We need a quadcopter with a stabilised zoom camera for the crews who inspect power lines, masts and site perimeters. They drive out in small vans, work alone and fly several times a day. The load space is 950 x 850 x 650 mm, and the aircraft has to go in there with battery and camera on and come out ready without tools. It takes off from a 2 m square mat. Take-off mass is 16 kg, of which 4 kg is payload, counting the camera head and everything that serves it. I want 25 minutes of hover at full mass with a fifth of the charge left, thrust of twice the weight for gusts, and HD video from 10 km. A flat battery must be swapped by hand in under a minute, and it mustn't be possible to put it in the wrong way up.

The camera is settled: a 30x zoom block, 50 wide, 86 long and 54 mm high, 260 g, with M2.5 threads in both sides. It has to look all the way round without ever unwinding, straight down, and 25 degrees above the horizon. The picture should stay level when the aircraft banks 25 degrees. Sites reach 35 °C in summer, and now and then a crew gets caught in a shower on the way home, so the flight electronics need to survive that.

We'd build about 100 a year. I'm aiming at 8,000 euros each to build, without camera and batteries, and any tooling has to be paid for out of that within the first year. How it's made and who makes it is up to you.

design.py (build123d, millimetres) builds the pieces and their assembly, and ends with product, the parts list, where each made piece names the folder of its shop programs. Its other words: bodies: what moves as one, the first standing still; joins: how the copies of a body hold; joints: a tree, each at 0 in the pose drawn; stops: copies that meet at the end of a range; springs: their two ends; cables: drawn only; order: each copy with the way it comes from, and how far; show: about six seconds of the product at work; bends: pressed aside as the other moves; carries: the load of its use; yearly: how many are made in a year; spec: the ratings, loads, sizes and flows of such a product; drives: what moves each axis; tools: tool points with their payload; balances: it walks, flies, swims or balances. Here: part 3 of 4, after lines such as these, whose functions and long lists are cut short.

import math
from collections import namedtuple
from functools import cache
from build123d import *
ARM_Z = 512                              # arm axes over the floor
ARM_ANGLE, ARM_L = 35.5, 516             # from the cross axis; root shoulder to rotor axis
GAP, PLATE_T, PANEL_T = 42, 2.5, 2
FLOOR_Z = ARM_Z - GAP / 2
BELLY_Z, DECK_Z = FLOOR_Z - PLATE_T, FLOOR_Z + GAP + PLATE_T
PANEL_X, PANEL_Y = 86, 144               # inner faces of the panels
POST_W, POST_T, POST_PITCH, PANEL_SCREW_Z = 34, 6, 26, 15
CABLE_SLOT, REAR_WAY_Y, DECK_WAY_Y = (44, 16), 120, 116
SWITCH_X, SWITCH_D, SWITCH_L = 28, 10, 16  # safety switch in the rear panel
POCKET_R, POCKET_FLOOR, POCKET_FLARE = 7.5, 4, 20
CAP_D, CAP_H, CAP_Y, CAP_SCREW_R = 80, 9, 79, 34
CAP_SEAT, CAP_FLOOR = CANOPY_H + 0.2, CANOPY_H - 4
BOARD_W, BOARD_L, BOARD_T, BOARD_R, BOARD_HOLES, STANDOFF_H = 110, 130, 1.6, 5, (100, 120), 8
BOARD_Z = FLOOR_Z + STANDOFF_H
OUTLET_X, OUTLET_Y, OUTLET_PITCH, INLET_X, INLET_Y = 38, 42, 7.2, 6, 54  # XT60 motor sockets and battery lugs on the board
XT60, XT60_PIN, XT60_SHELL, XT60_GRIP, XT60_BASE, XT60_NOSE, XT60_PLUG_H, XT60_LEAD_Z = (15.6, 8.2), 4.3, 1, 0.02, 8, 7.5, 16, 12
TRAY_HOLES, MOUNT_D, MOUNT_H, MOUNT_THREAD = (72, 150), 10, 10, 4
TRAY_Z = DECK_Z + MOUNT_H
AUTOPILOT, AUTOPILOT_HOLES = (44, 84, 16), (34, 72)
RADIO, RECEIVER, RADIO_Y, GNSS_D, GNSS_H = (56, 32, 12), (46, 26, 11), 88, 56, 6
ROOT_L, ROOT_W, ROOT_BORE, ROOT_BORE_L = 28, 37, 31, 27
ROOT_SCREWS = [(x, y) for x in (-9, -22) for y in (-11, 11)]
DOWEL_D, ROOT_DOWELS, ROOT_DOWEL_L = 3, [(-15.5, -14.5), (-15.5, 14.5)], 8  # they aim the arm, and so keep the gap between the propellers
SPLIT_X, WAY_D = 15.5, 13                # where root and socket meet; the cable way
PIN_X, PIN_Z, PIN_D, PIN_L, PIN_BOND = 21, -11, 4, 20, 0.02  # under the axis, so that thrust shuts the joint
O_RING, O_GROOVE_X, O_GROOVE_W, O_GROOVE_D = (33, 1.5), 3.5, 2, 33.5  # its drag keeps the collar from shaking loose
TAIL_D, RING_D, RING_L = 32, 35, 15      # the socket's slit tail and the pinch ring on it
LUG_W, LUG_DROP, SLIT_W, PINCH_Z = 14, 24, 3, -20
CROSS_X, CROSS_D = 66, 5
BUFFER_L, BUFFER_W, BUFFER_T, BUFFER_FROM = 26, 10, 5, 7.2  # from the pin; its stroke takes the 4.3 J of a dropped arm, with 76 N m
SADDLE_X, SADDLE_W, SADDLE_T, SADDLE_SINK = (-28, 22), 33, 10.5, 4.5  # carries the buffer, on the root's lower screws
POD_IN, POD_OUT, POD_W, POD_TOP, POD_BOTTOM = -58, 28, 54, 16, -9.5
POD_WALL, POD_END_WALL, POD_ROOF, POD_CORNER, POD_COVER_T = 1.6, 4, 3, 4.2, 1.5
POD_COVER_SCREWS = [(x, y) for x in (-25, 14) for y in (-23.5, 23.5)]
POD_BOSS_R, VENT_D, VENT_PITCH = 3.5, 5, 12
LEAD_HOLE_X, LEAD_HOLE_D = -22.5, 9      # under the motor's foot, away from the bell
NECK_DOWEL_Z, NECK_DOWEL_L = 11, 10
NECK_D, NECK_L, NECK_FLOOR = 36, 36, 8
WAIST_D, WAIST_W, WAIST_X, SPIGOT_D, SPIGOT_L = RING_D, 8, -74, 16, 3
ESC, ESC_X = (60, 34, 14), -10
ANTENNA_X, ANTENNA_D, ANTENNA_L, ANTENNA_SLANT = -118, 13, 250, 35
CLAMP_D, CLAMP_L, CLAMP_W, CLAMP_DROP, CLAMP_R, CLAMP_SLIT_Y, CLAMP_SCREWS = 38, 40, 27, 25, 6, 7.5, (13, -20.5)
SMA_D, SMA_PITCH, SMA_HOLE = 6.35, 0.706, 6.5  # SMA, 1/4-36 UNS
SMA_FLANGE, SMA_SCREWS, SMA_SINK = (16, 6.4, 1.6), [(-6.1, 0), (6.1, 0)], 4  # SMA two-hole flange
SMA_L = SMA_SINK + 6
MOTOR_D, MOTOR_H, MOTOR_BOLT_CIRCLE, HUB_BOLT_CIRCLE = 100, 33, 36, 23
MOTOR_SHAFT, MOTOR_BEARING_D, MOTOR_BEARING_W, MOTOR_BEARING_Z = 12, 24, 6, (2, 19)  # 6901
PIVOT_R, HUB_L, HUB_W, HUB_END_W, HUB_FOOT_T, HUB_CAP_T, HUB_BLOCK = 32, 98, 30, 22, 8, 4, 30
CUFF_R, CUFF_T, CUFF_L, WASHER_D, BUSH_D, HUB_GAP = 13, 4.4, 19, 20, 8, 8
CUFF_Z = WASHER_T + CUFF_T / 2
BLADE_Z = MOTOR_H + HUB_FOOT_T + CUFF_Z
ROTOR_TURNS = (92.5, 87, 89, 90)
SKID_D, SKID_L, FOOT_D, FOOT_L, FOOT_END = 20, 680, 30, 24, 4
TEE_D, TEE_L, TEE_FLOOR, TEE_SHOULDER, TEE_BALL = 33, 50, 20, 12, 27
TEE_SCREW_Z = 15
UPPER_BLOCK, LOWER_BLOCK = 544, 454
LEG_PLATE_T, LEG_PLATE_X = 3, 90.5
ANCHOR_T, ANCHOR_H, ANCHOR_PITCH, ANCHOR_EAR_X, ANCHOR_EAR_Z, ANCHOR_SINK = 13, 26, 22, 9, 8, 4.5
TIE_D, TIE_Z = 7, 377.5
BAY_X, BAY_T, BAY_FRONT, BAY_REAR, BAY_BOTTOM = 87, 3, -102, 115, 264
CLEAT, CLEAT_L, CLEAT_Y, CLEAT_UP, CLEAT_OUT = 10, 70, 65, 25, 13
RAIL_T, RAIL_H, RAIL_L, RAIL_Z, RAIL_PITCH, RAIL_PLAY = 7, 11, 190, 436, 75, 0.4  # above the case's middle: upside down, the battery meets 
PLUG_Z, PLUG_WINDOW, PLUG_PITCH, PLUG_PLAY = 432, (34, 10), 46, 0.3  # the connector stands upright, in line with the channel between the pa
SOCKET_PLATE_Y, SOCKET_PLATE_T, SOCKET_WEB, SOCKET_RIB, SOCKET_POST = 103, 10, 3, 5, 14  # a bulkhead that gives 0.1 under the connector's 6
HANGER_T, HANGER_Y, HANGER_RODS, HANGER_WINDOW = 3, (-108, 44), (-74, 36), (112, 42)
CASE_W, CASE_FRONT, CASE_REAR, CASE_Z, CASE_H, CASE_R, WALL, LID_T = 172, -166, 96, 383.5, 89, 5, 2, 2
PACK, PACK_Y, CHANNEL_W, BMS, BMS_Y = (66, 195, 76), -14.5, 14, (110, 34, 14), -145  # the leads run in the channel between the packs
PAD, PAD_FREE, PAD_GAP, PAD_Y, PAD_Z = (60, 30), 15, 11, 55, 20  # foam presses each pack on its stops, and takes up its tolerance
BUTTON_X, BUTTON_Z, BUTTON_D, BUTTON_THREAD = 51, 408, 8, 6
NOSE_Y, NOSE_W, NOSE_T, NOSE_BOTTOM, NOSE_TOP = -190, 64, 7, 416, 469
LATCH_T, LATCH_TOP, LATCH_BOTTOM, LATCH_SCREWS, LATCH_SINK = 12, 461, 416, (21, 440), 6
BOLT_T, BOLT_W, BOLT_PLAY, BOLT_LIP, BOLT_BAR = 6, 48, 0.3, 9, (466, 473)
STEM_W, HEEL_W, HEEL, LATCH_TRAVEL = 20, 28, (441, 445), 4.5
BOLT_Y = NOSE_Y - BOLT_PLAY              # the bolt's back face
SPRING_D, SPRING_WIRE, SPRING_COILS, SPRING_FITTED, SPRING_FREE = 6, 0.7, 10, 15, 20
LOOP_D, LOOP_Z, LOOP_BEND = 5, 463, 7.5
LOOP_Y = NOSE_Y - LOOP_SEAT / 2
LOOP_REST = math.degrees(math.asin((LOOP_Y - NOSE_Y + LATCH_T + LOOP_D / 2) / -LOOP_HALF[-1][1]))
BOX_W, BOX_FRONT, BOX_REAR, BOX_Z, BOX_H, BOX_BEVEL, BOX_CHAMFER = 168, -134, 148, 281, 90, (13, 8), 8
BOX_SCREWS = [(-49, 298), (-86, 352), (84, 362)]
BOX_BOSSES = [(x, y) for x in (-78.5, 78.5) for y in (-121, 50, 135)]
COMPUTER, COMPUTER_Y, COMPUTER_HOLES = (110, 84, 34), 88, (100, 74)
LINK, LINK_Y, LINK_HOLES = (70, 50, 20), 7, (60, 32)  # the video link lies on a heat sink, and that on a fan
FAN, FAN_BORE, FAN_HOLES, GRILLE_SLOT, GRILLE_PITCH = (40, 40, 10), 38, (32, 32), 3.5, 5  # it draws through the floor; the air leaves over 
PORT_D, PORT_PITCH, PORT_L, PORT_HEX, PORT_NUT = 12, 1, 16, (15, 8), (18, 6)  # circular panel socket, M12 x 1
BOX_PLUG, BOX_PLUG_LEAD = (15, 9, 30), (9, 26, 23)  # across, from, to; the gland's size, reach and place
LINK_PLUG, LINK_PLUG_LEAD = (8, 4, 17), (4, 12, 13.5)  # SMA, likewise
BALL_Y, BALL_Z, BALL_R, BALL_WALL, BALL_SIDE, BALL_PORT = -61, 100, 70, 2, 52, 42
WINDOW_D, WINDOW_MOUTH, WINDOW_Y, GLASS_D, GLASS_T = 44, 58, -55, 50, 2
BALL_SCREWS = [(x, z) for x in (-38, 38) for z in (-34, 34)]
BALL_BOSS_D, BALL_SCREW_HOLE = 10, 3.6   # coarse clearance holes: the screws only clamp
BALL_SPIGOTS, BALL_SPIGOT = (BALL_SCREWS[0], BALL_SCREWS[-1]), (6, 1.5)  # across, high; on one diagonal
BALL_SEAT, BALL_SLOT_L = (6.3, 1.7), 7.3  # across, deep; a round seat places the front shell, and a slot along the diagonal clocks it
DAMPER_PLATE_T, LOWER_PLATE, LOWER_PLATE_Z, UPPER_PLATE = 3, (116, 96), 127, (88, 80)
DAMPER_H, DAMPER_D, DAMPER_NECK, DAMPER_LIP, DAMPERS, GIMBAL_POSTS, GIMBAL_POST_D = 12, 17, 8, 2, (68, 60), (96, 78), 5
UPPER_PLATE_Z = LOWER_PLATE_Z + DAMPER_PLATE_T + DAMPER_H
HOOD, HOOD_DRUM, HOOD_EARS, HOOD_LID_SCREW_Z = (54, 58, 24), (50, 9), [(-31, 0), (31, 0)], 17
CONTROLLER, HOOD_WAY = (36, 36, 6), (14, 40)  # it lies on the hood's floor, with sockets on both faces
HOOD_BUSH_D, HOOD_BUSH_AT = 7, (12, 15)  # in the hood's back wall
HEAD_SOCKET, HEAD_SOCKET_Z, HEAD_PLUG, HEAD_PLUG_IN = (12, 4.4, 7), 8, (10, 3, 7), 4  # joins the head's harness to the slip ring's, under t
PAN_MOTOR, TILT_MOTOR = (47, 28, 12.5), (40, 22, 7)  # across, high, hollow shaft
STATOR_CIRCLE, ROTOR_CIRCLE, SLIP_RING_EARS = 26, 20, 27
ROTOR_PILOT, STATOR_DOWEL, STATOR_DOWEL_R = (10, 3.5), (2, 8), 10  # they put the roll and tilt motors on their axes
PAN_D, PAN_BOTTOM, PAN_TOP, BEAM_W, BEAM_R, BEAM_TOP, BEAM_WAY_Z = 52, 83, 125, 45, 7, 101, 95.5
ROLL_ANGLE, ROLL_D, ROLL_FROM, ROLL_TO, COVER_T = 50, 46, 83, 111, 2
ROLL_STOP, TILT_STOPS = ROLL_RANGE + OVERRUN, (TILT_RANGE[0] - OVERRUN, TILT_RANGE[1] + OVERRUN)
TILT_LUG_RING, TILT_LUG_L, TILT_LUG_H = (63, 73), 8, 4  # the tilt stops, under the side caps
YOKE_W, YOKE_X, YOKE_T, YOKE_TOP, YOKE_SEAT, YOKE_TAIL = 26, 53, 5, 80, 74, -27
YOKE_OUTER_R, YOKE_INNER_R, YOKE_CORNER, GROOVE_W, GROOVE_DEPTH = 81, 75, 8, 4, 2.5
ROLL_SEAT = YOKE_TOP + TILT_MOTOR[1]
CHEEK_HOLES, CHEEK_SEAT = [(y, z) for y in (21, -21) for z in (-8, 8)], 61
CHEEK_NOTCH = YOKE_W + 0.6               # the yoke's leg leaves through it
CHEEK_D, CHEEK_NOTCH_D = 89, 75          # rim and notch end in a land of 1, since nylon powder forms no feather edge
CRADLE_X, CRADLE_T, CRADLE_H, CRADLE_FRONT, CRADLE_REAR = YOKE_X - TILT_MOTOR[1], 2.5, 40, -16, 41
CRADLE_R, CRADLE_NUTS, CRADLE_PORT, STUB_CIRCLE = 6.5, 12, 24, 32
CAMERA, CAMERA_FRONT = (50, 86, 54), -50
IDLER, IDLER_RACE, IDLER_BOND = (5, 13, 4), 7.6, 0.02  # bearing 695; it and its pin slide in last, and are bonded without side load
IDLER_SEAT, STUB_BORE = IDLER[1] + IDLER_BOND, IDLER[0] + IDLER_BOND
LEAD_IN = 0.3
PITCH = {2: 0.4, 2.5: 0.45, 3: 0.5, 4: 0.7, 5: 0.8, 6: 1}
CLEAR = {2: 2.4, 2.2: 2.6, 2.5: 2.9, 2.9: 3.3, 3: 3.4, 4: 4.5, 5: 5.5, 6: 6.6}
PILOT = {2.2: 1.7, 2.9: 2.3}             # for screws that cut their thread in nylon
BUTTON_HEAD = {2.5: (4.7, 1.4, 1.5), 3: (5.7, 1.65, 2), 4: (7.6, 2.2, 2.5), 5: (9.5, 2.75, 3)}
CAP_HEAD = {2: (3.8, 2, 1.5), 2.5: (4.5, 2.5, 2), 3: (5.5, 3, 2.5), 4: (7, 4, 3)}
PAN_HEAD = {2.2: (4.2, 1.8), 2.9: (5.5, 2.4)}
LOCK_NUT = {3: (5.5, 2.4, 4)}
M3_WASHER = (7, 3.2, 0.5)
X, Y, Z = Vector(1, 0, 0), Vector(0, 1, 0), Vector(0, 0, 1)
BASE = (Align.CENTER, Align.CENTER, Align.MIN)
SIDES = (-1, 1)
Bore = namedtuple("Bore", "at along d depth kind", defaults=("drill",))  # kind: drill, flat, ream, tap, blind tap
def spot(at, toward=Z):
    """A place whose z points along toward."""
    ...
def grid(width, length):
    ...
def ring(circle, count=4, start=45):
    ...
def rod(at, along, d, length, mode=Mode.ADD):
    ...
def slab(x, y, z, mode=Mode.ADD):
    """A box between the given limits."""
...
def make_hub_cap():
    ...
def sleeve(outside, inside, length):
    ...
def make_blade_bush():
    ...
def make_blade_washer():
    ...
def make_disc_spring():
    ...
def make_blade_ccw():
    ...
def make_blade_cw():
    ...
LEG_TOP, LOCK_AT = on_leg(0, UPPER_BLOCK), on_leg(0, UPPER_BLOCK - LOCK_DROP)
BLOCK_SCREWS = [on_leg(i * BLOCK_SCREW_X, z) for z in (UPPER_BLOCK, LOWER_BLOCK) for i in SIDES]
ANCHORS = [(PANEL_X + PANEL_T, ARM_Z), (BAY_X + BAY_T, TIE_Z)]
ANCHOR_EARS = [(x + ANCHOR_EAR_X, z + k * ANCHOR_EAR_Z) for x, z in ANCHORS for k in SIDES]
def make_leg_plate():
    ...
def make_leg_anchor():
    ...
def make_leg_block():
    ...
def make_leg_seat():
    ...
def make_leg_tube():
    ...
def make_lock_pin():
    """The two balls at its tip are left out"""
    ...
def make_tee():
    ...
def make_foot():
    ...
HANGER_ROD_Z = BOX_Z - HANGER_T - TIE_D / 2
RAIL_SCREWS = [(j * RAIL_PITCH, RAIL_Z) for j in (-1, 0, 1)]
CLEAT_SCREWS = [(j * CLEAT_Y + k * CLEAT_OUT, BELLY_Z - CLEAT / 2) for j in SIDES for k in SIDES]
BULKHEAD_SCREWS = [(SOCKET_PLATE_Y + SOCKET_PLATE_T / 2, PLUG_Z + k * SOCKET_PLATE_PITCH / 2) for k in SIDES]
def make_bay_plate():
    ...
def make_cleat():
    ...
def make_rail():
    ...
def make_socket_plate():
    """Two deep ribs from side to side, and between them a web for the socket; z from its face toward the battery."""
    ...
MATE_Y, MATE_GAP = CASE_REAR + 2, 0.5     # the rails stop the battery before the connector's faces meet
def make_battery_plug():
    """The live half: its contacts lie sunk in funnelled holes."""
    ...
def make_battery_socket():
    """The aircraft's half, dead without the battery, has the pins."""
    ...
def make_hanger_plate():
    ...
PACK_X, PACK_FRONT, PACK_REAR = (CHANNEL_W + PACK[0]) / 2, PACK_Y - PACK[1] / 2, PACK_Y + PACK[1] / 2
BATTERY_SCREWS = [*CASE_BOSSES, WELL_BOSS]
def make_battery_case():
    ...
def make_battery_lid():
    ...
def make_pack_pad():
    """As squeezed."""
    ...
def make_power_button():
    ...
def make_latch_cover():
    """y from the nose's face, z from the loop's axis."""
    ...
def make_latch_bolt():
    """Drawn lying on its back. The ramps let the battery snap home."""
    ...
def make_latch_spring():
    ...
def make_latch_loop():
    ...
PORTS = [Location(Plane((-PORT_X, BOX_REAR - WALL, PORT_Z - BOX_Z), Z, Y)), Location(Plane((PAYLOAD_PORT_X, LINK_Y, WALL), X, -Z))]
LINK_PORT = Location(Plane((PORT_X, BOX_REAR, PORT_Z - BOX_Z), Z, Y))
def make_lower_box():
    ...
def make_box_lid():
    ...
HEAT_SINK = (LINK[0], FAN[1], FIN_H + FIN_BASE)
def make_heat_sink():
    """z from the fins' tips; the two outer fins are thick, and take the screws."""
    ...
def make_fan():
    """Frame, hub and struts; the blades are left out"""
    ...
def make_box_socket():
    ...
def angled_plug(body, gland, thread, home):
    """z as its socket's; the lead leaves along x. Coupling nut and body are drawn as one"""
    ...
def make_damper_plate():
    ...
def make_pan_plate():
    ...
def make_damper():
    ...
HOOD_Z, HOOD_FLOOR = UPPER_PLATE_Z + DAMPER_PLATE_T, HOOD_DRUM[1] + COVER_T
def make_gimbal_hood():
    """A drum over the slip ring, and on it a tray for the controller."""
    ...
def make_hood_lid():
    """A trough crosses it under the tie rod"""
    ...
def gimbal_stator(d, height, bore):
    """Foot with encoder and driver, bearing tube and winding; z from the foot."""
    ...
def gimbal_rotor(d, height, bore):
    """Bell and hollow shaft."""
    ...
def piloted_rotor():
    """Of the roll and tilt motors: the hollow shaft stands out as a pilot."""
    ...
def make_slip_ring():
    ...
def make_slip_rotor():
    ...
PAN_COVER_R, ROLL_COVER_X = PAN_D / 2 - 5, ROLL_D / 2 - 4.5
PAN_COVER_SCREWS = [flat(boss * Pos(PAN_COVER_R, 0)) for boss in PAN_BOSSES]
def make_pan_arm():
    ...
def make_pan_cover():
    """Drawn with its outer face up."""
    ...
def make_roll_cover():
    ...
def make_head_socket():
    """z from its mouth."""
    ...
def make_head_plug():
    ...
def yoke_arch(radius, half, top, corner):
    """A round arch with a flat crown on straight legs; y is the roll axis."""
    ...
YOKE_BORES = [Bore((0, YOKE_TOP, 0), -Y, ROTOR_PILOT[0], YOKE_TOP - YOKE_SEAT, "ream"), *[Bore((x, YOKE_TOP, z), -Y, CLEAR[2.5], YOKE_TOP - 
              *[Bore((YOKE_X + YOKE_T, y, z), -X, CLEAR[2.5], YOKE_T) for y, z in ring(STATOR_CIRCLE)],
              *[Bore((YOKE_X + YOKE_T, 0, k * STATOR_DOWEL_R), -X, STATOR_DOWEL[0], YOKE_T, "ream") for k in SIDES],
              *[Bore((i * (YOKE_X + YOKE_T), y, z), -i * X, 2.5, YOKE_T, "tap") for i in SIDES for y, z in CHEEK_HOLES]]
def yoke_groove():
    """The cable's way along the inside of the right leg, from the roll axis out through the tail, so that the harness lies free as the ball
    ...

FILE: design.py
def make_yoke():
    outer = YOKE_X + YOKE_T
    with BuildPart() as part:
        with BuildSketch():
            add(yoke_arch(YOKE_OUTER_R, outer, YOKE_TOP, 4))
            add(yoke_arch(YOKE_INNER_R, YOKE_X, YOKE_SEAT, YOKE_CORNER), mode=Mode.SUBTRACT)
        extrude(amount=YOKE_W / 2, both=True)
        extrude(yoke_groove(), GROOVE_W / 2, both=True, mode=Mode.SUBTRACT)
        drill([*YOKE_BORES, Bore((-outer, 0, 0), X, IDLER_SEAT, IDLER[2]), Bore((-outer, 0, 0), X, IDLER[1] - 2, YOKE_T)])
        lead_in((-outer, 0, 0), X, IDLER_SEAT)
    return part.part


def make_cheek():
    """One of the ball's two side caps, drawn on the yoke's right leg."""
    with BuildPart() as part:
        Sphere(BALL_R, rotation=(0, 90, 0))
        Sphere(BALL_R - BALL_WALL, rotation=(0, 90, 0), mode=Mode.SUBTRACT)
        for y, z in CHEEK_HOLES:
            rod((YOKE_X + YOKE_T, y, z), X, 8, 9)
        rod((YOKE_X + YOKE_T, 0, 0), X, IDLER[1] + 2, BALL_R)  # keeps the idler's outer ring in its seat
        drill([Bore((YOKE_X + YOKE_T, 0, 0), X, IDLER[1] - 2, BALL_R - BALL_WALL - YOKE_X - YOKE_T - 0.5)])
        Sphere(BALL_R, rotation=(0, 90, 0), mode=Mode.INTERSECT)
        split(bisect_by=Plane.YZ.offset(YOKE_X), keep=Keep.TOP)
        rod((0, 0, 0), X, CHEEK_D, 2 * BALL_R, Mode.INTERSECT)
        slab((0, YOKE_X + YOKE_T), (0, BALL_R), (-CHEEK_NOTCH / 2, CHEEK_NOTCH / 2), Mode.SUBTRACT)
        with BuildSketch(Plane.YZ):
            Rectangle(BALL_R, CHEEK_NOTCH, align=(Align.MIN, Align.CENTER))
            Circle(CHEEK_NOTCH_D / 2, mode=Mode.SUBTRACT)
        extrude(amount=BALL_R, mode=Mode.SUBTRACT)
        drill([Bore((x, y, z), X, d, BALL_R) for y, z in CHEEK_HOLES for x, d in ((YOKE_X, CLEAR[2.5]), (CHEEK_SEAT, 5.2))])
    return part.part


def ball_half(way):
    """The front (-1) or rear (1) shell with its four screw bosses. A lug on each side lands flat on the yoke's leg: the front ones end the tilt upward, the rear ones downward."""
    with BuildPart() as room:
        Sphere(BALL_R - BALL_WALL, rotation=(0, 90, 0))
        Box(2 * (BALL_SIDE - BALL_WALL), 2 * BALL_R, 2 * BALL_R, mode=Mode.INTERSECT)
        for x, z in BALL_SCREWS:
            rod((x, -BALL_R, z), Y, BALL_BOSS_D, 2 * BALL_R, Mode.SUBTRACT)
        if way > 0:
            for k in SIDES:
                rod((0, CRADLE_REAR, k * CRADLE_NUTS), Y, 10, BALL_R, Mode.SUBTRACT)
        else:
            rod((0, WINDOW_Y + GLASS_T, 0), -Y, WINDOW_MOUTH + 4, BALL_R, Mode.SUBTRACT)
    with BuildPart() as part:
        Sphere(BALL_R, rotation=(0, 90, 0))
        slab((-BALL_SIDE, BALL_SIDE), (0, way * BALL_R * 2), (-2 * BALL_R, 2 * BALL_R), Mode.INTERSECT)
        add(room.part, mode=Mode.SUBTRACT)
        drill([Bore((-BALL_R, 0, 0), X, BALL_PORT, 2 * BALL_R)])
        with BuildSketch(Plane.YZ.offset(BALL_SIDE), Plane.YZ.offset(-BALL_SIDE - TILT_LUG_H)):
            Circle(TILT_LUG_RING[1] / 2)
            holes([(0, 0)], TILT_LUG_RING[0])
            with Locations(Rot(0, 0, ROLL_ANGLE - TILT_STOPS[way > 0]) * Pos(BALL_R / 2, -way * (YOKE_W + TILT_LUG_L) / 2)):
                Rectangle(BALL_R, TILT_LUG_L, mode=Mode.INTERSECT)
        extrude(amount=TILT_LUG_H)
    return part.part


def make_ball_front():
    mouth_y = -math.sqrt(BALL_R ** 2 - (WINDOW_MOUTH / 2) ** 2)
    with BuildPart() as part:
        add(ball_half(-1))
        funnel = [(0, 0), (GLASS_D / 2 + 0.5, 0), (GLASS_D / 2 + 0.5, WINDOW_Y), (WINDOW_D / 2, WINDOW_Y), (WINDOW_D / 2, WINDOW_Y - 1.5), (WINDOW_MOUTH / 2, mouth_y - 0.2), (WINDOW_MOUTH / 2, -BALL_R), (0, -BALL_R)]
        revolve(outline(funnel), Axis.Y, mode=Mode.SUBTRACT)
        seat, slot = BALL_SPIGOTS
        with BuildSketch(Plane.XZ):
            with Locations(seat):
                Circle(BALL_SEAT[0] / 2)
            with Locations(slot):
                SlotOverall(BALL_SLOT_L, BALL_SEAT[0], rotation=math.degrees(math.atan2(slot[1], slot[0])))
        extrude(amount=BALL_SEAT[1], mode=Mode.SUBTRACT)
        drill([Bore((x, 0, z), -Y, PILOT[2.9], 12) for x, z in BALL_SCREWS])
    return part.part


def make_ball_rear():
    with BuildPart() as part:
        add(ball_half(1))
        for x, z in BALL_SPIGOTS:
            rod((x, 0, z), -Y, *BALL_SPIGOT)
        chamfer(part.edges().group_by(Axis.Y)[0], LEAD_IN)
        drill([Bore((x, y, z), Y, d, BALL_R) for x, z in BALL_SCREWS for y, d in ((-2, BALL_SCREW_HOLE), (3, 6.2))])
        drill([Bore((0, y, k * CRADLE_NUTS), Y, d, BALL_R) for k in SIDES for y, d in ((CRADLE_REAR, CLEAR[3]), (CRADLE_REAR + 4, 6.4))])
    return part.part


def make_window():
    with BuildPart() as part:
        Cylinder(GLASS_D / 2, GLASS_T, align=BASE)
    return part.part


CAMERA_HOLES = [(27, k * 12) for k in SIDES]
# The seats of rotor and stub are reamed in line.
CRADLE_BORES = [Bore((-CRADLE_X, 0, 0), X, CRADLE_PORT, CRADLE_T, "ream"), Bore((CRADLE_X - CRADLE_T, 0, 0), X, ROTOR_PILOT[0], CRADLE_T, "ream"),
                *[Bore((CRADLE_X, y, z), -X, CLEAR[2.5], CRADLE_T) for y, z in ring(ROTOR_CIRCLE)],
                *[Bore((-CRADLE_X, y, z), X, 2.5, CRADLE_T, "tap") for y, z in ring(STUB_CIRCLE)],
                *[Bore((i * CRADLE_X, y, z), -i * X, CLEAR[2.5], CRADLE_T) for i in SIDES for y, z in CAMERA_HOLES],
                *[Bore((0, CRADLE_REAR, k * CRADLE_NUTS), -Y, 4.2, CRADLE_T) for k in SIDES]]


def make_cradle():
    with BuildPart() as part:
        with BuildSketch() as shape:
            for inset, mode in ((0, Mode.ADD), (CRADLE_T, Mode.SUBTRACT)):
                with Locations((0, CRADLE_REAR - inset)):
                    RectangleRounded(2 * (CRADLE_X - inset), 2 * BALL_R, CRADLE_R + CRADLE_T - inset, align=(Align.CENTER, Align.MAX), mode=mode)
            with Locations((0, CRADLE_FRONT)):
                Rectangle(2 * BALL_R, 2 * BALL_R, align=(Align.CENTER, Align.MAX), mode=Mode.SUBTRACT)
        extrude(amount=CRADLE_H / 2, both=True)
        drill(CRADLE_BORES)
    return part.part


STUB_L, STUB_D, STUB_FLANGE = YOKE_X - CRADLE_X - 0.5, 11, (38, 3.5)
STUB_SPIGOT = (CRADLE_PORT - 0.03) / 2
STUB_PROFILE = [(STUB_SPIGOT - LEAD_IN, -1.5), (STUB_SPIGOT, LEAD_IN - 1.5), (STUB_SPIGOT, 0), (STUB_FLANGE[0] / 2, 0), (STUB_FLANGE[0] / 2, STUB_FLANGE[1]),
                (STUB_D / 2, STUB_FLANGE[1]), (STUB_D / 2, STUB_L)]
STUB_BORES = [Bore((x, y, STUB_FLANGE[1]), -Z, CLEAR[2.5], STUB_FLANGE[1]) for x, y in ring(STUB_CIRCLE)]


def make_idler_stub():
    with BuildPart() as part:
        spin([(0, -1.5), *STUB_PROFILE, (0, STUB_L)])
        drill([Bore((0, 0, -1.5), Z, STUB_BORE, STUB_L + 1.5, "ream"), *STUB_BORES])
        lead_in((0, 0, STUB_L), -Z, STUB_BORE)
    return part.part

def make_camera():
    width, length, height = CAMERA
    with BuildPart() as part:
        slab((-width / 2, width / 2), (CAMERA_FRONT + 14, CAMERA_FRONT + length), (-height / 2, height / 2))
        spin([(0, CAMERA_FRONT + 14), (23, CAMERA_FRONT + 14), (23, CAMERA_FRONT), (19, CAMERA_FRONT), (17, CAMERA_FRONT + 3), (9, CAMERA_FRONT + 1.2), (0, CAMERA_FRONT + 0.6)], Axis.Y)
        for y, z in CAMERA_HOLES:
            rod((CRADLE_T - CRADLE_X, y, z), X, 8, 2 * (CRADLE_X - CRADLE_T))
        drill([Bore((i * (CRADLE_X - CRADLE_T), y, z), -i * X, 2.5, 6) for i in SIDES for y, z in CAMERA_HOLES])
    return part.part


# ======== Standard parts
def socket_head(top, key, depth):
    with BuildSketch() as hexagon:
        RegularPolygon(key / 2, 6, major_radius=False)
    extrude(Pos(0, 0, top) * hexagon.sketch, -depth, mode=Mode.SUBTRACT)


@cache
def button(d, length):
    across, high, key = BUTTON_HEAD[d]
    with BuildPart() as part:
        with BuildSketch(Plane.XZ):
            with BuildLine():
                Polyline((0.2 * across + 0.2, high), (0, high), (0, -length), (d / 2, -length), (d / 2, 0), (across / 2, 0), (across / 2, 0.15 * high))
                RadiusArc((across / 2, 0.15 * high), (0.2 * across + 0.2, high), -across * 0.6)
            make_face()
        revolve(axis=Axis.Z)
        socket_head(high, key, 0.6 * high)
    return part.part


@cache
def cap_screw(d, length):
    across, high, key = CAP_HEAD[d]
    with BuildPart() as part:
        Cylinder(across / 2, high, align=BASE)
        rod((0, 0, 0), -Z, d, length)
        socket_head(high, key, 0.55 * high)
    return part.part


@cache
def tapping(d, length):
    across, high = PAN_HEAD[d]
    with BuildPart() as part:
        spin([(0, -length), (0.1 * d, -length), (d / 2, 0.8 * d - length), (d / 2, 0), (across / 2, 0), (across / 2, 0.58 * high), (0.33 * across, high), (0, high)])
    return part.part


@cache
def lock_nut(d):
    flats, hexagon, high = LOCK_NUT[d]
    with BuildPart() as part:
        with BuildSketch():
            RegularPolygon(flats / 2, 6, major_radius=False)
        extrude(amount=hexagon)
        Cylinder(0.44 * flats, high, align=BASE)
        drill([Bore((0, 0, 0), Z, d, high)])
    return part.part


def make_clinch_nut():
    with BuildPart() as part:
        spin([(1.5, -0.9), (2.1, -0.9), (2.1, 0), (3.15, 0), (3.15, 1.5), (1.5, 1.5)])
    return part.part


def make_insert():
    with BuildPart() as part:
        spin([(1.5, -4), (2, -4), (2, 0), (1.5, 0)])
    return part.part


@cache
def dowel(d, length):
    with BuildPart() as part:
        Cylinder(d / 2, length, align=BASE)
        chamfer(part.edges().filter_by(GeomType.CIRCLE), 0.1 * d)
    return part.part


# ======== Where each copy lies
def on(frames, *places):
    return [frame * place for frame in frames for place in places]


def up(points, z, way=1):
    return [spot((x, y, z), way * Z) for x, y in points]


def sideways(points, x):
    """Places on both side faces, pointing outward; points are (y, z)."""
    return [spot((i * x, y, z), i * X) for i in SIDES[::-1] for y, z in points]


TIPS = on(ARMS, Pos(ARM_L, 0, 0))
MOTORS = on(TIPS, Pos(0, 0, POD_TOP))
HUBS = [motor * Rot(0, 0, turn) for motor, turn in zip(MOTORS, ROTOR_TURNS)]
PIVOTS = on(HUBS, *[half * Pos(PIVOT_R, 0, BLADE_Z) for half in HALVES])
LEGS = on(HALVES, LEG)
# Each cross bolt's middle, with z toward its head, which faces the nose
CROSSINGS = [arm * spot((x, 0, 0), -i * Y) for arm, (i, _) in zip(ARMS, CORNERS) for x in (CROSS_X, ARM_L + WAIST_X)]
OUTLETS = [Pos(i * OUTLET_X, j * OUTLET_Y, BOARD_Z + BOARD_T) * Rot(0, 0, 90 - 90 * j) for i, j in CORNERS]
UPRIGHT = Location(Plane.XZ)             # a flat piece stood up to face the nose
SIDEWAYS = Location(Plane.YZ)
YOKE = BALL * ROLL
PAN_MOTOR_AT, ROLL_MOTOR_AT, TILT_MOTOR_AT = BALL * spot((0, 0, UPPER_PLATE_Z), -Z), YOKE * Pos(0, ROLL_SEAT, 0) * Rot(90, 0, 0), YOKE * Pos(YOKE_X, 0, 0) * Rot(0, -90, 0)
TILT_ROTOR_AT = BALL * Pos(YOKE_X, 0, 0) * Rot(0, -90, 0)
HUB_TOP = MOTOR_H + HUB_FOOT_T + HUB_GAP
CAP_Z = DECK_Z + CAP_SEAT
MATE = Pos(0, MATE_Y, PLUG_Z) * Rot(-90, 0, 90)
*BOX_PORTS, BOX_LINK_PORT = on([Pos(0, 0, BOX_Z)], *PORTS, LINK_PORT)
FIN_Z = BOX_Z + WALL + FAN[2]
LINK_Z = FIN_Z + HEAT_SINK[2]
HEAD_CONTACTS = YOKE * Pos(0, ROLL_SEAT + 3 + HEAD_SOCKET[1] / 2, HEAD_SOCKET_Z)
FRAME_ROOT_SCREWS = [flat(arm * Pos(x, y)) for arm in ARMS for x, y in ROOT_SCREWS]
FRAME_POST_SCREWS = [flat(post * Pos(i * POST_PITCH / 2, 0)) for post in POSTS for i in SIDES]

AT = {
    # frame
    "Lower plate": [Pos(0, 0, BELLY_Z)],
    "Upper plate": [Pos(0, 0, DECK_Z - PLATE_T)],
    "Front panel": [Pos(0, -PANEL_Y, ARM_Z) * UPRIGHT],
    "Rear panel": [HALVES[1] * Pos(0, -PANEL_Y, ARM_Z) * UPRIGHT],
    "Side panel": on(HALVES, Pos(PANEL_X, 0, ARM_Z) * SIDEWAYS),
    "Corner panel": on(CORNER_PANELS, Pos(-PANEL_T / 2, 0, 0) * SIDEWAYS),
    "Panel post": on(POSTS, Pos(0, 0, ARM_Z)),
    "Spacer": up(SPACERS, FLOOR_Z),
    "Arm root": ARMS,
    "Root dowel": on(ARMS, *up(ROOT_DOWELS, BELLY_Z - ARM_Z)),
    "Root screw": up(FRAME_ROOT_SCREWS, DECK_Z),
    "Fold saddle": ARMS,
    "Fold buffer": on(ARMS, RESTING * Pos(PIN_X + BUFFER_FROM, 0, 0)),
    "Saddle screw": up(FRAME_ROOT_SCREWS, BELLY_Z - SADDLE_T + SADDLE_SINK, -1),
    "Post screw": up(FRAME_POST_SCREWS + SPACERS, BELLY_Z, -1) + up(FRAME_POST_SCREWS, DECK_Z),
    "Panel screw": on(HALVES, *[spot((0, -PANEL_Y - PANEL_T, ARM_Z + k * PANEL_SCREW_Z), -Y) for k in SIDES]),
    "Safety switch": [spot((-SWITCH_X, PANEL_Y + PANEL_T, ARM_Z), Y)],
    "Switch nut": [spot((-SWITCH_X, PANEL_Y, ARM_Z), -Y)],
    "Slot grommet": [Pos(0, REAR_WAY_Y, FLOOR_Z), *[Pos(0, j * DECK_WAY_Y, DECK_Z) for j in SIDES]],
    # canopy and avionics
    "Gasket": [Pos(0, 0, DECK_Z)],
    "Canopy": [Pos(0, 0, DECK_Z)],
    "Canopy screw": up(SPACERS, DECK_Z + POCKET_FLOOR),
    "Cap gasket": [Pos(0, CAP_Y, CAP_Z)],
    "Cap": [Pos(0, CAP_Y, CAP_Z)],
    "Cap screw": on([Pos(0, CAP_Y, 0)], *up(CAP_SCREWS, DECK_Z + CAP_FLOOR, -1)),
    "GNSS receiver": [Pos(0, CAP_Y, CAP_Z)],
    "Power board": [Pos(0, 0, BOARD_Z)],
    "Motor socket": OUTLETS,
    "Motor plug": on(OUTLETS, Pos(0, 0, XT60_BASE)),
    "Board standoff": up(grid(*BOARD_HOLES), FLOOR_Z),
    "Standoff screw": up(grid(*BOARD_HOLES), BELLY_Z, -1),
    "Board screw": up(grid(*BOARD_HOLES), BOARD_Z + BOARD_T),
    "Tray mount": up(grid(*TRAY_HOLES), DECK_Z),
    "Mount screw": up(grid(*TRAY_HOLES), DECK_Z - PLATE_T, -1),
    "Tray": [Pos(0, 0, TRAY_Z)],
    "Tray screw": up(grid(*TRAY_HOLES), TRAY_Z + PANEL_T),
    "Flight controller": [Pos(0, 0, TRAY_Z + PANEL_T)],
    "Controller screw": up(grid(*AUTOPILOT_HOLES), TRAY_Z, -1),
    "Telemetry radio": [Pos(0, RADIO_Y, DECK_Z)],
    "Control receiver": [Pos(0, -RADIO_Y, DECK_Z)],
    # arms
    "Collar ring": on(ARMS, spot((O_GROOVE_X, 0, 0), X)),
    "Arm socket": ARMS,
    "Arm collar": ARMS,
    "Pinch ring": ARMS,
    "Hinge pin": on(ARMS, spot((PIN_X, -PIN_L / 2, PIN_Z), Y)),
    "Arm tube": ARMS,
    "Pinch screw": on(ARMS, spot((PINCH_X, -LUG_W / 2, PINCH_Z), -Y)),
    "Cross sleeve": [at * Pos(0, 0, -RING_D / 2) for at in CROSSINGS],
    "Cross washer": [at * spot((0, 0, k * RING_D / 2), k * Z) for at in CROSSINGS for k in (1, -1)],
    "Cross bolt": [at * Pos(0, 0, RING_D / 2 + M3_WASHER[2]) for at in CROSSINGS],
    "Cross nut": [at * spot((0, 0, -RING_D / 2 - M3_WASHER[2]), -Z) for at in CROSSINGS],
    "Neck dowel": on(TIPS, spot((POD_IN + POD_END_WALL, 0, NECK_DOWEL_Z), -X)),
    "Pod neck": TIPS,
    "Motor pod": TIPS,
    "Neck screw": on(TIPS, *[spot((POD_IN + POD_END_WALL, j * VENT_PITCH, 0), X) for j in SIDES]),
    "Root bush": on(ARMS, spot((ROOT_BORE_L - ROOT_L, 0, 0), -X)),
    "Neck bush": on(TIPS, spot((POD_IN + SPIGOT_L, 0, 0), X)),
    "Lead bush": on(TIPS, spot((LEAD_HOLE_X, 0, POD_TOP - POD_ROOF), -Z)),
    "Pod cover": on(TIPS, Pos(0, 0, POD_BOTTOM - POD_COVER_T)),
    "Pod cover screw": on(TIPS, *up(POD_COVER_SCREWS, POD_BOTTOM - POD_COVER_T, -1)),
    "Speed controller": on(TIPS, Pos(ESC_X, 0, POD_BOTTOM)),
    "Antenna clamp": on(TIPS, Pos(ANTENNA_X, 0, 0)),
    "Clamp screw": on(TIPS, *[spot((ANTENNA_X + i * CLAMP_SCREWS[0], CLAMP_W / 2, CLAMP_SCREWS[1]), Y) for i in SIDES]),
    "Antenna socket": on(TIPS, Pos(ANTENNA_X, 0, SMA_SINK - CLAMP_DROP)),
    "Antenna screw": on(on(TIPS, Pos(ANTENNA_X, 0, 0)), *up(SMA_SCREWS, SMA_SINK - CLAMP_DROP - SMA_FLANGE[2], -1)),
    "Antenna": [Pos((tip * Pos(ANTENNA_X, 0, -CLAMP_DROP)).position) for tip in TIPS],
    "Motor stator": MOTORS,
    "Motor bearing": on(MOTORS, *[Pos(0, 0, z) for z in MOTOR_BEARING_Z]),
    "Motor bell": HUBS,
    "Motor screw": on(MOTORS, *up(ring(MOTOR_BOLT_CIRCLE), -POD_ROOF, -1)),
    "Hub": on(HUBS, Pos(0, 0, MOTOR_H)),
    "Hub cap": on(HUBS, Pos(0, 0, HUB_TOP)),
    "Hub screw": on(HUBS, *up(ring(HUB_BOLT_CIRCLE), HUB_TOP + HUB_CAP_T)),
    "Blade CCW": PIVOTS[0:2] + PIVOTS[4:6],
    "Blade CW": PIVOTS[2:4] + PIVOTS[6:8],
    "Blade bush": on(PIVOTS, Pos(0, 0, -CUFF_Z)),
    "Blade washer": on(PIVOTS, Pos(0, 0, -CUFF_Z), Pos(0, 0, CUFF_T / 2)),
    "Disc spring": on(PIVOTS, Pos(0, 0, CUFF_Z), spot((0, 0, HUB_GAP - CUFF_Z), -Z)),
    "Blade bolt": on(PIVOTS, Pos(0, 0, HUB_GAP - CUFF_Z + HUB_CAP_T)),
    # legs
    "Leg anchor": on(HALVES, *[Pos(x, 0, z) for x, z in ANCHORS]),
    "Upper anchor screw": sideways([(j * ANCHOR_PITCH / 2, ARM_Z) for j in SIDES], ANCHORS[0][0] + ANCHOR_T - ANCHOR_SINK),
    "Lower anchor screw": sideways([(j * ANCHOR_PITCH / 2, TIE_Z) for j in SIDES], ANCHORS[1][0] + ANCHOR_T - ANCHOR_SINK),
    "Leg plate": on(HALVES, *[Pos(LEG_TOP[0], y, LEG_TOP[1]) * UPRIGHT for y in (-GAP / 2, GAP / 2 + LEG_PLATE_T)]),
    "Leg plate screw": on(HALVES, *[spot((x, j * (GAP / 2 + LEG_PLATE_T), z), j * Y) for j in SIDES for x, z in ANCHOR_EARS]),
    "Leg seat": on(LEGS, Pos(0, 0, UPPER_BLOCK)),
    "Leg block": on(LEGS, Pos(0, 0, LOWER_BLOCK)),
    "Block screw": on(HALVES, *[spot((x, j * (GAP / 2 + LEG_PLATE_T), z), j * Y) for j in SIDES for x, z in BLOCK_SCREWS]),
    "Lock pin": [spot((i * LOCK_AT[0], GAP / 2 + LEG_PLATE_T, LOCK_AT[1]), Y) for i in SIDES[::-1]],
    "Leg tube": on(LEGS, Pos(0, 0, TEE_FLOOR)),
    "Tee": LEGS,
    "Tee screw": on(LEGS, *sideways([(0, TEE_SCREW_Z)], TEE_D / 2)),
    "Skid": on(LEGS, spot((0, -SKID_L / 2, 0), Y)),
    "Foot": on(LEGS, *[spot((0, j * (SKID_L / 2 - FOOT_L + FOOT_END), 0), j * Y) for j in SIDES]),
    # battery bay and lower box
    "Cleat": [Pos(x, y, BELLY_Z - CLEAT / 2) for x, y in CLEATS],
    "Cleat screw": up([(x, y + j * CLEAT_UP) for x, y in CLEATS for j in SIDES], FLOOR_Z),
    "Bay plate": [Pos(x, 0, RAIL_Z) * SIDEWAYS for x in (BAY_X, -BAY_X - BAY_T)],
    "Bay screw": sideways(CLEAT_SCREWS + [(y, HANGER_ROD_Z) for y in HANGER_RODS], BAY_X + BAY_T),
    "Rail": [Pos(x, 0, RAIL_Z) * SIDEWAYS for x in (BAY_X - RAIL_T, -BAY_X)],
    "Rail screw": sideways(RAIL_SCREWS, BAY_X + BAY_T),
    "Tie rod": [spot((-BAY_X, y, z), X) for y, z in (*[(j * ANCHOR_PITCH / 2, TIE_Z) for j in SIDES], *[(y, HANGER_ROD_Z) for y in HANGER_RODS])],
    "Socket plate": [Pos(0, SOCKET_PLATE_Y, PLUG_Z) * Rot(-90, 0, 0)],
    "Bulkhead screw": sideways(BULKHEAD_SCREWS, BAY_X + BAY_T),
    "Battery socket": [MATE],
    "Socket screw": [spot((0, SOCKET_PLATE_Y, PLUG_Z + k * PLUG_PITCH / 2), -Y) for k in SIDES],
    "Lower box": [Pos(0, 0, BOX_Z)],
    "Box lid": [Pos(0, 0, BOX_Z + BOX_H)],
    "Box lid screw": up(BOX_BOSSES, BOX_Z + BOX_H + LID_T),
    "Box socket": BOX_PORTS,
    "Box socket nut": on(BOX_PORTS, Pos(0, 0, WALL)),
    "Box plug": BOX_PORTS,
    "Link socket": [BOX_LINK_PORT * Rot(180, 0, 0)],
    "Link socket screw": on([BOX_LINK_PORT], *up(SMA_SCREWS, SMA_FLANGE[2])),
    "Link plug": [BOX_LINK_PORT],
    "Box insert": sideways(BOX_SCREWS, BAY_X),
    "Box screw": sideways(BOX_SCREWS, BAY_X + BAY_T),
    "Computer": [Pos(0, COMPUTER_Y, BOX_Z + WALL)],
    "Computer screw": on([Pos(0, COMPUTER_Y, 0)], *up(grid(*COMPUTER_HOLES), BOX_Z, -1)),
    "Fan": [Pos(0, LINK_Y, BOX_Z + WALL)],
    "Fan screw": on([Pos(0, LINK_Y, 0)], *up(grid(*FAN_HOLES), BOX_Z, -1)),
    "Heat sink": [Pos(0, LINK_Y, FIN_Z)],
    "Link screw": on([Pos(0, LINK_Y, 0)], *up(grid(*LINK_HOLES), FIN_Z, -1)),
    "Video link": [Pos(0, LINK_Y, LINK_Z)],
    "Hanger plate": [Pos(0, BALL_Y, BOX_Z - HANGER_T)],
    # battery
    "Battery case": [Pos(0, 0, CASE_Z)],
    "Battery lid": [Pos(0, 0, CASE_Z + CASE_H)],
    "Battery lid screw": up(BATTERY_SCREWS, CASE_Z + CASE_H + LID_T),
    "Cell pack": [Pos(i * PACK_X, PACK_Y, CASE_Z + WALL) for i in SIDES],
    "Pack pad": [*[Location(Plane((i * (CASE_W / 2 - WALL), PACK_Y + j * PAD_Y, CASE_Z + PAD_Z), Y, -i * X)) for i, j in CORNERS],
                 *[Location(Plane((i * PACK_X, CASE_REAR - WALL, CASE_Z + PAD_Z), X, -Y)) for i in SIDES],
                 *[Location(Plane((i * PACK_X, PACK_Y + j * PAD_Y, CASE_Z + CASE_H), Y, -Z)) for i, j in CORNERS]],
    "Battery manager": [Pos(0, BMS_Y, CASE_Z + WALL)],
    "Power button": [spot((BUTTON_X, CASE_FRONT, BUTTON_Z), -Y)],
    "Button nut": [spot((BUTTON_X, CASE_FRONT + WALL, BUTTON_Z), Y)],
    "Battery plug": [MATE],
    "Plug screw": [spot((0, MATE_Y, PLUG_Z + k * PLUG_PITCH / 2), Y) for k in SIDES],
    "Latch cover": [Pos(0, NOSE_Y, LOOP_Z)],
    "Latch screw": [spot((i * LATCH_SCREWS[0], NOSE_Y - LATCH_SINK, LATCH_SCREWS[1]), -Y) for i in SIDES],
    "Latch bolt": [Pos(0, BOLT_Y, LOOP_Z) * UPRIGHT],
    "Latch spring": [Pos(0, BOLT_Y - BOLT_T / 2, HEEL[0] - SPRING_FITTED)],
    "Latch loop": [Pos(0, LOOP_Y, LOOP_Z) * Rot(-LOOP_REST, 0, 0)],
    # gimbal
    "Gimbal post": on([BALL], *up(grid(*GIMBAL_POSTS), LOWER_PLATE_Z + DAMPER_PLATE_T)),
    "Hanger screw": on([Pos(0, BALL_Y, 0)], *up(grid(*GIMBAL_POSTS), BOX_Z + WALL)),
    "Damper plate": [BALL * Pos(0, 0, LOWER_PLATE_Z)],
    "Damper plate screw": on([BALL], *up(grid(*GIMBAL_POSTS), LOWER_PLATE_Z, -1)),
    "Damper": on([BALL], *up(grid(*DAMPERS), LOWER_PLATE_Z + DAMPER_PLATE_T)),
    "Pan plate": [BALL * Pos(0, 0, UPPER_PLATE_Z)],
    "Gimbal hood": [BALL * Pos(0, 0, HOOD_Z)],
    "Hood screw": on([BALL], *up(HOOD_EARS, HOOD_Z + 3)),
    "Gimbal controller": [BALL * Pos(0, 0, HOOD_Z + HOOD_FLOOR)],
    "Hood lid": [BALL * Pos(0, 0, HOOD_Z)],
    "Hood bush": [BALL * spot((HOOD_BUSH_AT[0], HOOD[1] / 2, HOOD_Z + HOOD_BUSH_AT[1]), Y)],
    "Hood lid screw": on([BALL], *sideways([(0, HOOD_Z + HOOD_LID_SCREW_Z)], HOOD[0] / 2)),
    "Slip ring": [BALL * Pos(0, 0, HOOD_Z)],
    "Slip ring rotor": [BALL * Pos(0, 0, HOOD_Z)],
    "Slip ring screw": on([BALL], *up([(i * SLIP_RING_EARS / 2, 0) for i in SIDES], HOOD_Z + 1.5)),
    "Pan stator": [PAN_MOTOR_AT],
    "Pan rotor": [PAN_MOTOR_AT],
    "Pan stator screw": on([PAN_MOTOR_AT], *up(ring(STATOR_CIRCLE), -DAMPER_PLATE_T, -1)),
    "Pan rotor screw": on([PAN_MOTOR_AT], *up(ring(ROTOR_CIRCLE), PAN_MOTOR[1] + 3)),
    "Pan arm": [BALL],
    "Pan cover": [BALL * Pos(0, 0, PAN_BOTTOM) * Rot(180, 0, 0)],
    "Roll cover": [YOKE * Pos(0, ROLL_TO, 0) * Rot(-90, 0, 0)],
    "Arm cover screw": [*on([BALL], *up(PAN_COVER_SCREWS, PAN_BOTTOM - COVER_T, -1)), *on([YOKE], *[spot((i * ROLL_COVER_X, ROLL_TO + COVER_T, 0), Y) for i in SIDES])],
    "Head socket": [HEAD_CONTACTS],
    "Head plug": [HEAD_CONTACTS * Pos(0, 0, HEAD_PLUG_IN - HEAD_PLUG[2])],
    "Roll stator": [ROLL_MOTOR_AT],
    "Roll rotor": [ROLL_MOTOR_AT],
    "Roll stator screw": on([ROLL_MOTOR_AT], *up(ring(STATOR_CIRCLE), -3, -1)),
    "Roll rotor screw": on([ROLL_MOTOR_AT], *up(ring(ROTOR_CIRCLE), ROLL_SEAT - YOKE_SEAT)),
    "Yoke": [YOKE],
    "Tilt stator": [TILT_MOTOR_AT],
    "Tilt rotor": [TILT_ROTOR_AT],
    "Stator dowel": on([YOKE], *[spot((YOKE_X + YOKE_T - STATOR_DOWEL[1], 0, k * STATOR_DOWEL_R), X) for k in SIDES]),
    "Tilt stator screw": on([TILT_MOTOR_AT], *up(ring(STATOR_CIRCLE), -YOKE_T, -1)),
    "Tilt rotor screw": on([TILT_ROTOR_AT], *up(ring(ROTOR_CIRCLE), TILT_MOTOR[1] + CRADLE_T)),
    "Cheek": on([YOKE], Rot(0, 0, 0), Rot(0, 180, 0)),
    "Cheek screw": on([YOKE], *sideways(CHEEK_HOLES, CHEEK_SEAT)),
    "Idler outer ring": [BALL * spot((-YOKE_X - YOKE_T, 0, 0), X)],
    "Idler inner ring": [BALL * spot((-YOKE_X - YOKE_T, 0, 0), X)],
    "Idler pin": [BALL * spot((-YOKE_X - YOKE_T, 0, 0), X)],
    "Idler stub": [BALL * Pos(-CRADLE_X, 0, 0) * Rot(0, -90, 0)],
    "Stub screw": on([BALL], *[spot((-CRADLE_X - STUB_FLANGE[1], y, z), -X) for y, z in ring(STUB_CIRCLE)]),
    "Cradle": [BALL],
    "Cradle nut": on([BALL], *[spot((0, CRADLE_REAR - CRADLE_T, k * CRADLE_NUTS), -Y) for k in SIDES]),
    "Cradle screw": on([BALL], *[spot((0, CRADLE_REAR + 4, k * CRADLE_NUTS), Y) for k in SIDES]),
    "Camera": [BALL],
    "Camera screw": on([BALL], *sideways(CAMERA_HOLES, CRADLE_X)),
    "Inertial sensor": [BALL * Pos(0, 0, CAMERA[2] / 2)],
    "Ball front": [BALL],
    "Ball rear": [BALL],
    "Ball screw": on([BALL], *[spot((x, 3, z), Y) for x, z in BALL_SCREWS]),
    "Window": [BALL * spot((0, WINDOW_Y, 0), Y)],
}


def placed(name, piece):
    return [place * piece for place in AT[name]]


if __name__ == "__main__":
    assembly = Compound(children=[
        *placed("Lower plate", make_lower_plate()),  # Lower plate
        *placed("Upper plate", make_upper_plate()),  # Upper plate
        *placed("Front panel", make_front_panel()),  # Front panel
        *placed("Rear panel", make_rear_panel()),  # Rear panel
        *placed("Side panel", make_side_panel()),  # Side panel
        *placed("Corner panel", make_corner_panel()),  # Corner panel
        *placed("Panel post", make_panel_post()),  # Panel post
        *placed("Spacer", make_spacer()),  # Spacer
        *placed("Arm root", make_arm_root()),  # Arm root
        *placed("Root dowel", dowel(DOWEL_D, ROOT_DOWEL_L)),  # Root dowel
        *placed("Root screw", button(4, 10)),  # Root screw
        *placed("Fold saddle", make_fold_saddle()),  # Fold saddle
        *placed("Fold buffer", make_fold_buffer()),  # Fold buffer
        *placed("Saddle screw", cap_screw(4, 16)),  # Saddle screw
        *placed("Post screw", button(3, 8)),  # Post screw
        *placed("Panel screw", button(3, 8)),  # Panel screw
        *placed("Safety switch", make_safety_switch()),  # Safety switch
        *placed("Switch nut", thin_nut(SWITCH_D, 16, 5)),  # Switch nut
        *placed("Slot grommet", make_slot_grommet()),  # Slot grommet
        *placed("Gasket", make_gasket()),  # Gasket
        *placed("Canopy", make_canopy()),  # Canopy
        *placed("Canopy screw", button(3, 12)),  # Canopy screw
        *placed("Cap gasket", make_cap_gasket()),  # Cap gasket
        *placed("Cap", make_cap()),  # Cap
        *placed("Cap screw", tapping(2.2, 9.5)),  # Cap screw
        *placed("GNSS receiver", make_gnss()),  # GNSS receiver
        *placed("Power board", make_power_board()),  # Power board
        *placed("Motor socket", make_motor_socket()),  # Motor socket
        *placed("Motor plug", make_motor_plug()),  # Motor plug
        *placed("Board standoff", sleeve(5.5, 3, STANDOFF_H)),  # Board standoff
        *placed("Standoff screw", button(3, 6)),  # Standoff screw
        *placed("Board screw", button(3, 5)),  # Board screw
        *placed("Tray mount", make_tray_mount()),  # Tray mount
        *placed("Mount screw", button(3, 6)),  # Mount screw
        *placed("Tray", make_tray()),  # Tray
        *placed("Tray screw", button(3, 5)),  # Tray screw
        *placed("Flight controller", unit(AUTOPILOT, AUTOPILOT_HOLES)),  # Flight controller
        *placed("Controller screw", button(3, 6)),  # Controller screw
        *placed("Telemetry radio", unit(RADIO)),  # Telemetry radio
        *placed("Control receiver", unit(RECEIVER)),  # Control receiver
        *placed("Collar ring", make_o_ring()),  # Collar ring
        *placed("Arm socket", make_arm_socket()),  # Arm socket
        *placed("Arm collar", make_arm_collar()),  # Arm collar
        *placed("Pinch ring", make_pinch_ring()),  # Pinch ring
        *placed("Hinge pin", dowel(PIN_D, PIN_L)),  # Hinge pin
        *placed("Arm tube", make_arm_tube()),  # Arm tube
        *placed("Pinch screw", cap_screw(3, 14)),  # Pinch screw
        *placed("Cross sleeve", make_cross_sleeve()),  # Cross sleeve
        *placed("Cross washer", sleeve(*M3_WASHER)),  # Cross washer
        *placed("Cross bolt", cap_screw(3, 45)),  # Cross bolt
        *placed("Cross nut", lock_nut(3)),  # Cross nut
        *placed("Pod neck", make_pod_neck()),  # Pod neck
        *placed("Neck dowel", dowel(DOWEL_D, NECK_DOWEL_L)),  # Neck dowel
        *placed("Motor pod", make_motor_pod()),  # Motor pod
        *placed("Neck screw", cap_screw(4, 12)),  # Neck screw
        *placed("Root bush", cable_bush(WAY_D, ROOT_BUSH_L)),  # Root bush
        *placed("Neck bush", cable_bush(WAY_D, NECK_FLOOR + SPIGOT_L)),  # Neck bush
        *placed("Lead bush", cable_bush(LEAD_HOLE_D, POD_ROOF)),  # Lead bush
        *placed("Pod cover", make_pod_cover()),  # Pod cover
        *placed("Pod cover screw", cap_screw(2.5, 6)),  # Pod cover screw
        *placed("Speed controller", unit(ESC)),  # Speed controller
        *placed("Antenna clamp", make_antenna_clamp()),  # Antenna clamp
        *placed("Clamp screw", tapping(2.9, 16)),  # Clamp screw
        *placed("Antenna socket", make_antenna_socket()),  # Antenna socket
        *placed("Antenna screw", tapping(2.2, 6.5)),  # Antenna screw
        *placed("Antenna", make_antenna()),  # Antenna
        *placed("Motor stator", make_motor_stator()),  # Motor stator
        *placed("Motor bearing", make_motor_bearing()),  # Motor bearing
        *placed("Motor bell", make_motor_bell()),  # Motor bell
        *placed("Motor screw", button(4, 10)),  # Motor screw
        *placed("Hub", make_hub()),  # Hub
        *placed("Hub cap", make_hub_cap()),  # Hub cap
        *placed("Hub screw", button(3, 25)),  # Hub screw
        *placed("Blade CCW", make_blade_ccw()),  # Blade CCW
        *placed("Blade CW", make_blade_cw()),  # Blade CW
        *placed("Blade bush", make_blade_bush()),  # Blade bush
        *placed("Blade washer", make_blade_washer()),  # Blade washer
        *placed("Disc spring", make_disc_spring()),  # Disc spring
        *placed("Blade bolt", button(5, 20)),  # Blade bolt
        *placed("Leg anchor", make_leg_anchor()),  # Leg anchor
        *placed("Upper anchor screw", cap_screw(4, 16)),  # Upper anchor screw
        *placed("Lower anchor screw", cap_screw(4, 20)),  # Lower anchor screw

        *placed("Leg plate", make_leg_plate()),  # Leg plate
        *placed("Leg plate screw", button(4, 10)),  # Leg plate screw
        *placed("Lock pin", make_lock_pin()),  # Lock pin
        *placed("Leg seat", make_leg_seat()),  # Leg seat
        *placed("Leg block", make_leg_block()),  # Leg block
        *placed("Block screw", button(4, 10)),  # Block screw
        *placed("Leg tube", make_leg_tube()),  # Leg tube
        *placed("Tee", make_tee()),  # Tee
        *placed("Tee screw", button(3, 6)),  # Tee screw
        *placed("Skid", carbon_tube(SKID_D, SKID_L)),  # Skid
        *placed("Foot", make_foot()),  # Foot
        *placed("Cleat", make_cleat()),  # Cleat
        *placed("Cleat screw", button(4, 10)),  # Cleat screw
        *placed("Bay plate", make_bay_plate()),  # Bay plate
        *placed("Bay screw", button(4, 10)),  # Bay screw
        *placed("Rail", make_rail()),  # Rail
        *placed("Rail screw", button(3, 10)),  # Rail screw
        *placed("Tie rod", make_tie_rod()),  # Tie rod
        *placed("Socket plate", make_socket_plate()),  # Socket plate
        *placed("Bulkhead screw", button(4, 10)),  # Bulkhead screw
        *placed("Battery socket", make_battery_socket()),  # Battery socket
        *placed("Socket screw", button(3, 8)),  # Socket screw
        *placed("Lower box", make_lower_box()),  # Lower box
        *placed("Box lid", make_box_lid()),  # Box lid
        *placed("Box lid screw", tapping(2.9, 9.5)),  # Box lid screw
        *placed("Box socket", make_box_socket()),  # Box socket
        *placed("Box socket nut", thin_nut(PORT_D, *PORT_NUT)),  # Box socket nut
        *placed("Box plug", angled_plug(BOX_PLUG, BOX_PLUG_LEAD, PORT_D, PORT_L)),  # Box plug
        *placed("Link socket", make_antenna_socket()),  # Link socket
        *placed("Link socket screw", tapping(2.2, 6.5)),  # Link socket screw
        *placed("Link plug", angled_plug(LINK_PLUG, LINK_PLUG_LEAD, SMA_D, SMA_L)),  # Link plug
        *placed("Box insert", make_insert()),  # Box insert
        *placed("Box screw", button(3, 8)),  # Box screw
        *placed("Computer", unit(COMPUTER, COMPUTER_HOLES)),  # Computer
        *placed("Computer screw", button(3, 8)),  # Computer screw
        *placed("Fan", make_fan()),  # Fan
        *placed("Fan screw", button(3, 20)),  # Fan screw
        *placed("Heat sink", make_heat_sink()),  # Heat sink
        *placed("Link screw", button(3, 20)),  # Link screw
        *placed("Video link", unit(LINK, LINK_HOLES)),  # Video link
        *placed("Hanger plate", make_hanger_plate()),  # Hanger plate
        *placed("Battery case", make_battery_case()),  # Battery case
        *placed("Battery lid", make_battery_lid()),  # Battery lid
        *placed("Battery lid screw", tapping(2.9, 9.5)),  # Battery lid screw
        *placed("Cell pack", unit(PACK)),  # Cell pack
        *placed("Pack pad", make_pack_pad()),  # Pack pad
        *placed("Battery manager", unit(BMS)),  # Battery manager
        *placed("Power button", make_power_button()),  # Power button
        *placed("Button nut", thin_nut(BUTTON_THREAD, 10, 3)),  # Button nut
        *placed("Battery plug", make_battery_plug()),  # Battery plug
        *placed("Plug screw", tapping(2.9, 9.5)),  # Plug screw
        *placed("Latch cover", make_latch_cover()),  # Latch cover
        *placed("Latch screw", tapping(2.9, 13)),  # Latch screw
        *placed("Latch bolt", make_latch_bolt()),  # Latch bolt
        *placed("Latch spring", make_latch_spring()),  # Latch spring
        *placed("Latch loop", make_latch_loop()),  # Latch loop
        *placed("Gimbal post", make_gimbal_post()),  # Gimbal post
        *placed("Hanger screw", button(3, 12)),  # Hanger screw
        *placed("Damper plate", make_damper_plate()),  # Damper plate
        *placed("Damper plate screw", button(3, 8)),  # Damper plate screw
        *placed("Damper", make_damper()),  # Damper
        *placed("Pan plate", make_pan_plate()),  # Pan plate
        *placed("Gimbal hood", make_gimbal_hood()),  # Gimbal hood
        *placed("Hood screw", button(2.5, 6)),  # Hood screw
        *placed("Gimbal controller", unit(CONTROLLER)),  # Gimbal controller
        *placed("Hood lid", make_hood_lid()),  # Hood lid
        *placed("Hood bush", cable_bush(HOOD_BUSH_D, COVER_T)),  # Hood bush
        *placed("Hood lid screw", tapping(2.2, 6.5)),  # Hood lid screw
        *placed("Slip ring", make_slip_ring()),  # Slip ring
        *placed("Slip ring rotor", make_slip_rotor()),  # Slip ring rotor
        *placed("Slip ring screw", cap_screw(2, 4)),  # Slip ring screw
        *placed("Pan stator", gimbal_stator(*PAN_MOTOR)),  # Pan stator
        *placed("Pan rotor", gimbal_rotor(*PAN_MOTOR)),  # Pan rotor
        *placed("Pan stator screw", button(2.5, 8)),  # Pan stator screw
        *placed("Pan rotor screw", button(2.5, 6)),  # Pan rotor screw
        *placed("Pan arm", make_pan_arm()),  # Pan arm
        *placed("Pan cover", make_pan_cover()),  # Pan cover
        *placed("Roll cover", make_roll_cover()),  # Roll cover
        *placed("Arm cover screw", tapping(2.2, 6.5)),  # Arm cover screw
        *placed("Head socket", make_head_socket()),  # Head socket
        *placed("Head plug", make_head_plug()),  # Head plug
        *placed("Roll stator", gimbal_stator(*TILT_MOTOR)),  # Roll stator
        *placed("Roll rotor", piloted_rotor()),  # Roll rotor
        *placed("Roll stator screw", button(2.5, 6)),  # Roll stator screw
        *placed("Roll rotor screw", button(2.5, 10)),  # Roll rotor screw
        *placed("Yoke", make_yoke()),  # Yoke
        *placed("Tilt stator", gimbal_stator(*TILT_MOTOR)),  # Tilt stator
        *placed("Tilt rotor", piloted_rotor()),  # Tilt rotor
        *placed("Stator dowel", dowel(*STATOR_DOWEL)),  # Stator dowel
        *placed("Tilt stator screw", button(2.5, 8)),  # Tilt stator screw
        *placed("Tilt rotor screw", button(2.5, 6)),  # Tilt rotor screw
        *placed("Cheek", make_cheek()),  # Cheek
        *placed("Cheek screw", button(2.5, 8)),  # Cheek screw
        *placed("Idler outer ring", sleeve(IDLER[1], IDLER_RACE + 0.1, IDLER[2])),  # Idler outer ring
        *placed("Idler inner ring", sleeve(IDLER_RACE, IDLER[0], IDLER[2])),  # Idler inner ring
        *placed("Idler pin", dowel(IDLER[0], 16)),  # Idler pin
        *placed("Idler stub", make_idler_stub()),  # Idler stub
        *placed("Stub screw", button(2.5, 6)),  # Stub screw
        *placed("Cradle", make_cradle()),  # Cradle
        *placed("Cradle nut", make_clinch_nut()),  # Cradle nut
        *placed("Cradle screw", button(3, 8)),  # Cradle screw
        *placed("Camera", make_camera()),  # Camera
        *placed("Camera screw", button(2.5, 6)),  # Camera screw
        *placed("Inertial sensor", unit((20, 20, 4))),  # Inertial sensor
        *placed("Ball front", make_ball_front()),  # Ball front
        *placed("Ball rear", make_ball_rear()),  # Ball rear
        *placed("Ball screw", tapping(2.9, 13)),  # Ball screw
        *placed("Window", make_window()),  # Window
    ])


# ======== The product
def every(*pieces):
    return [f"{piece}-{n + 1}" for piece in pieces for n in range(len(AT[piece]))]


def share(k, parts, *pieces):
    """The copies that belong to the k-th of so many arms, blades or legs."""
    return [copy for piece in pieces for copy in every(piece)[k * len(AT[piece]) // parts:(k + 1) * len(AT[piece]) // parts]]


def point(frame, *at):
    return [round(v, 3) for v in (frame * Pos(*at)).position]


def heading(frame, way):
    return [round(v, 6) + 0 for v in (frame * Pos(way)).position - frame.position]


def put(copies, way, travel=40, **more):
    return {"put": every(copies) if isinstance(copies, str) and copies in AT else [copies] if isinstance(copies, str) else copies, "from": list(way), "travel": travel, **more}


def fit(copies, way=Z, travel=30):
    """Each copy comes in along its own axis; those that come the same way share a step."""
    steps = {}
    for copy in every(copies) if isinstance(copies, str) else copies:
        piece, _, number = copy.rpartition("-")
        steps.setdefault(tuple(heading(AT[piece][int(number) - 1], way)), []).append(copy)
    return [put(group, direction, travel) for direction, group in steps.items()]


def first(*copies):
    return {"put": list(copies)}


def group(name, *steps):
    return {"group": name, "steps": list(steps)}


def made(material, finish, **more):
    return {"material": material, "finish": finish, **more}


def bought(name, grams=None, finish="blackened steel", **more):
    return {"bought": name, "finish": finish, **({"grams": grams} if grams else {}), **more}


def female(d, at, along, depth, pitch=None):
    return {"male": False, "d": d, "pitch": pitch or PITCH[d], "from": list(at), "to": list(Vector(at) + along * depth)}


def male(d, at, along, depth, pitch):
    return {**female(d, at, along, depth, pitch), "male": True}


CARBON, DARK = "#3a3a3c plastic", "#2d2c2b plastic"
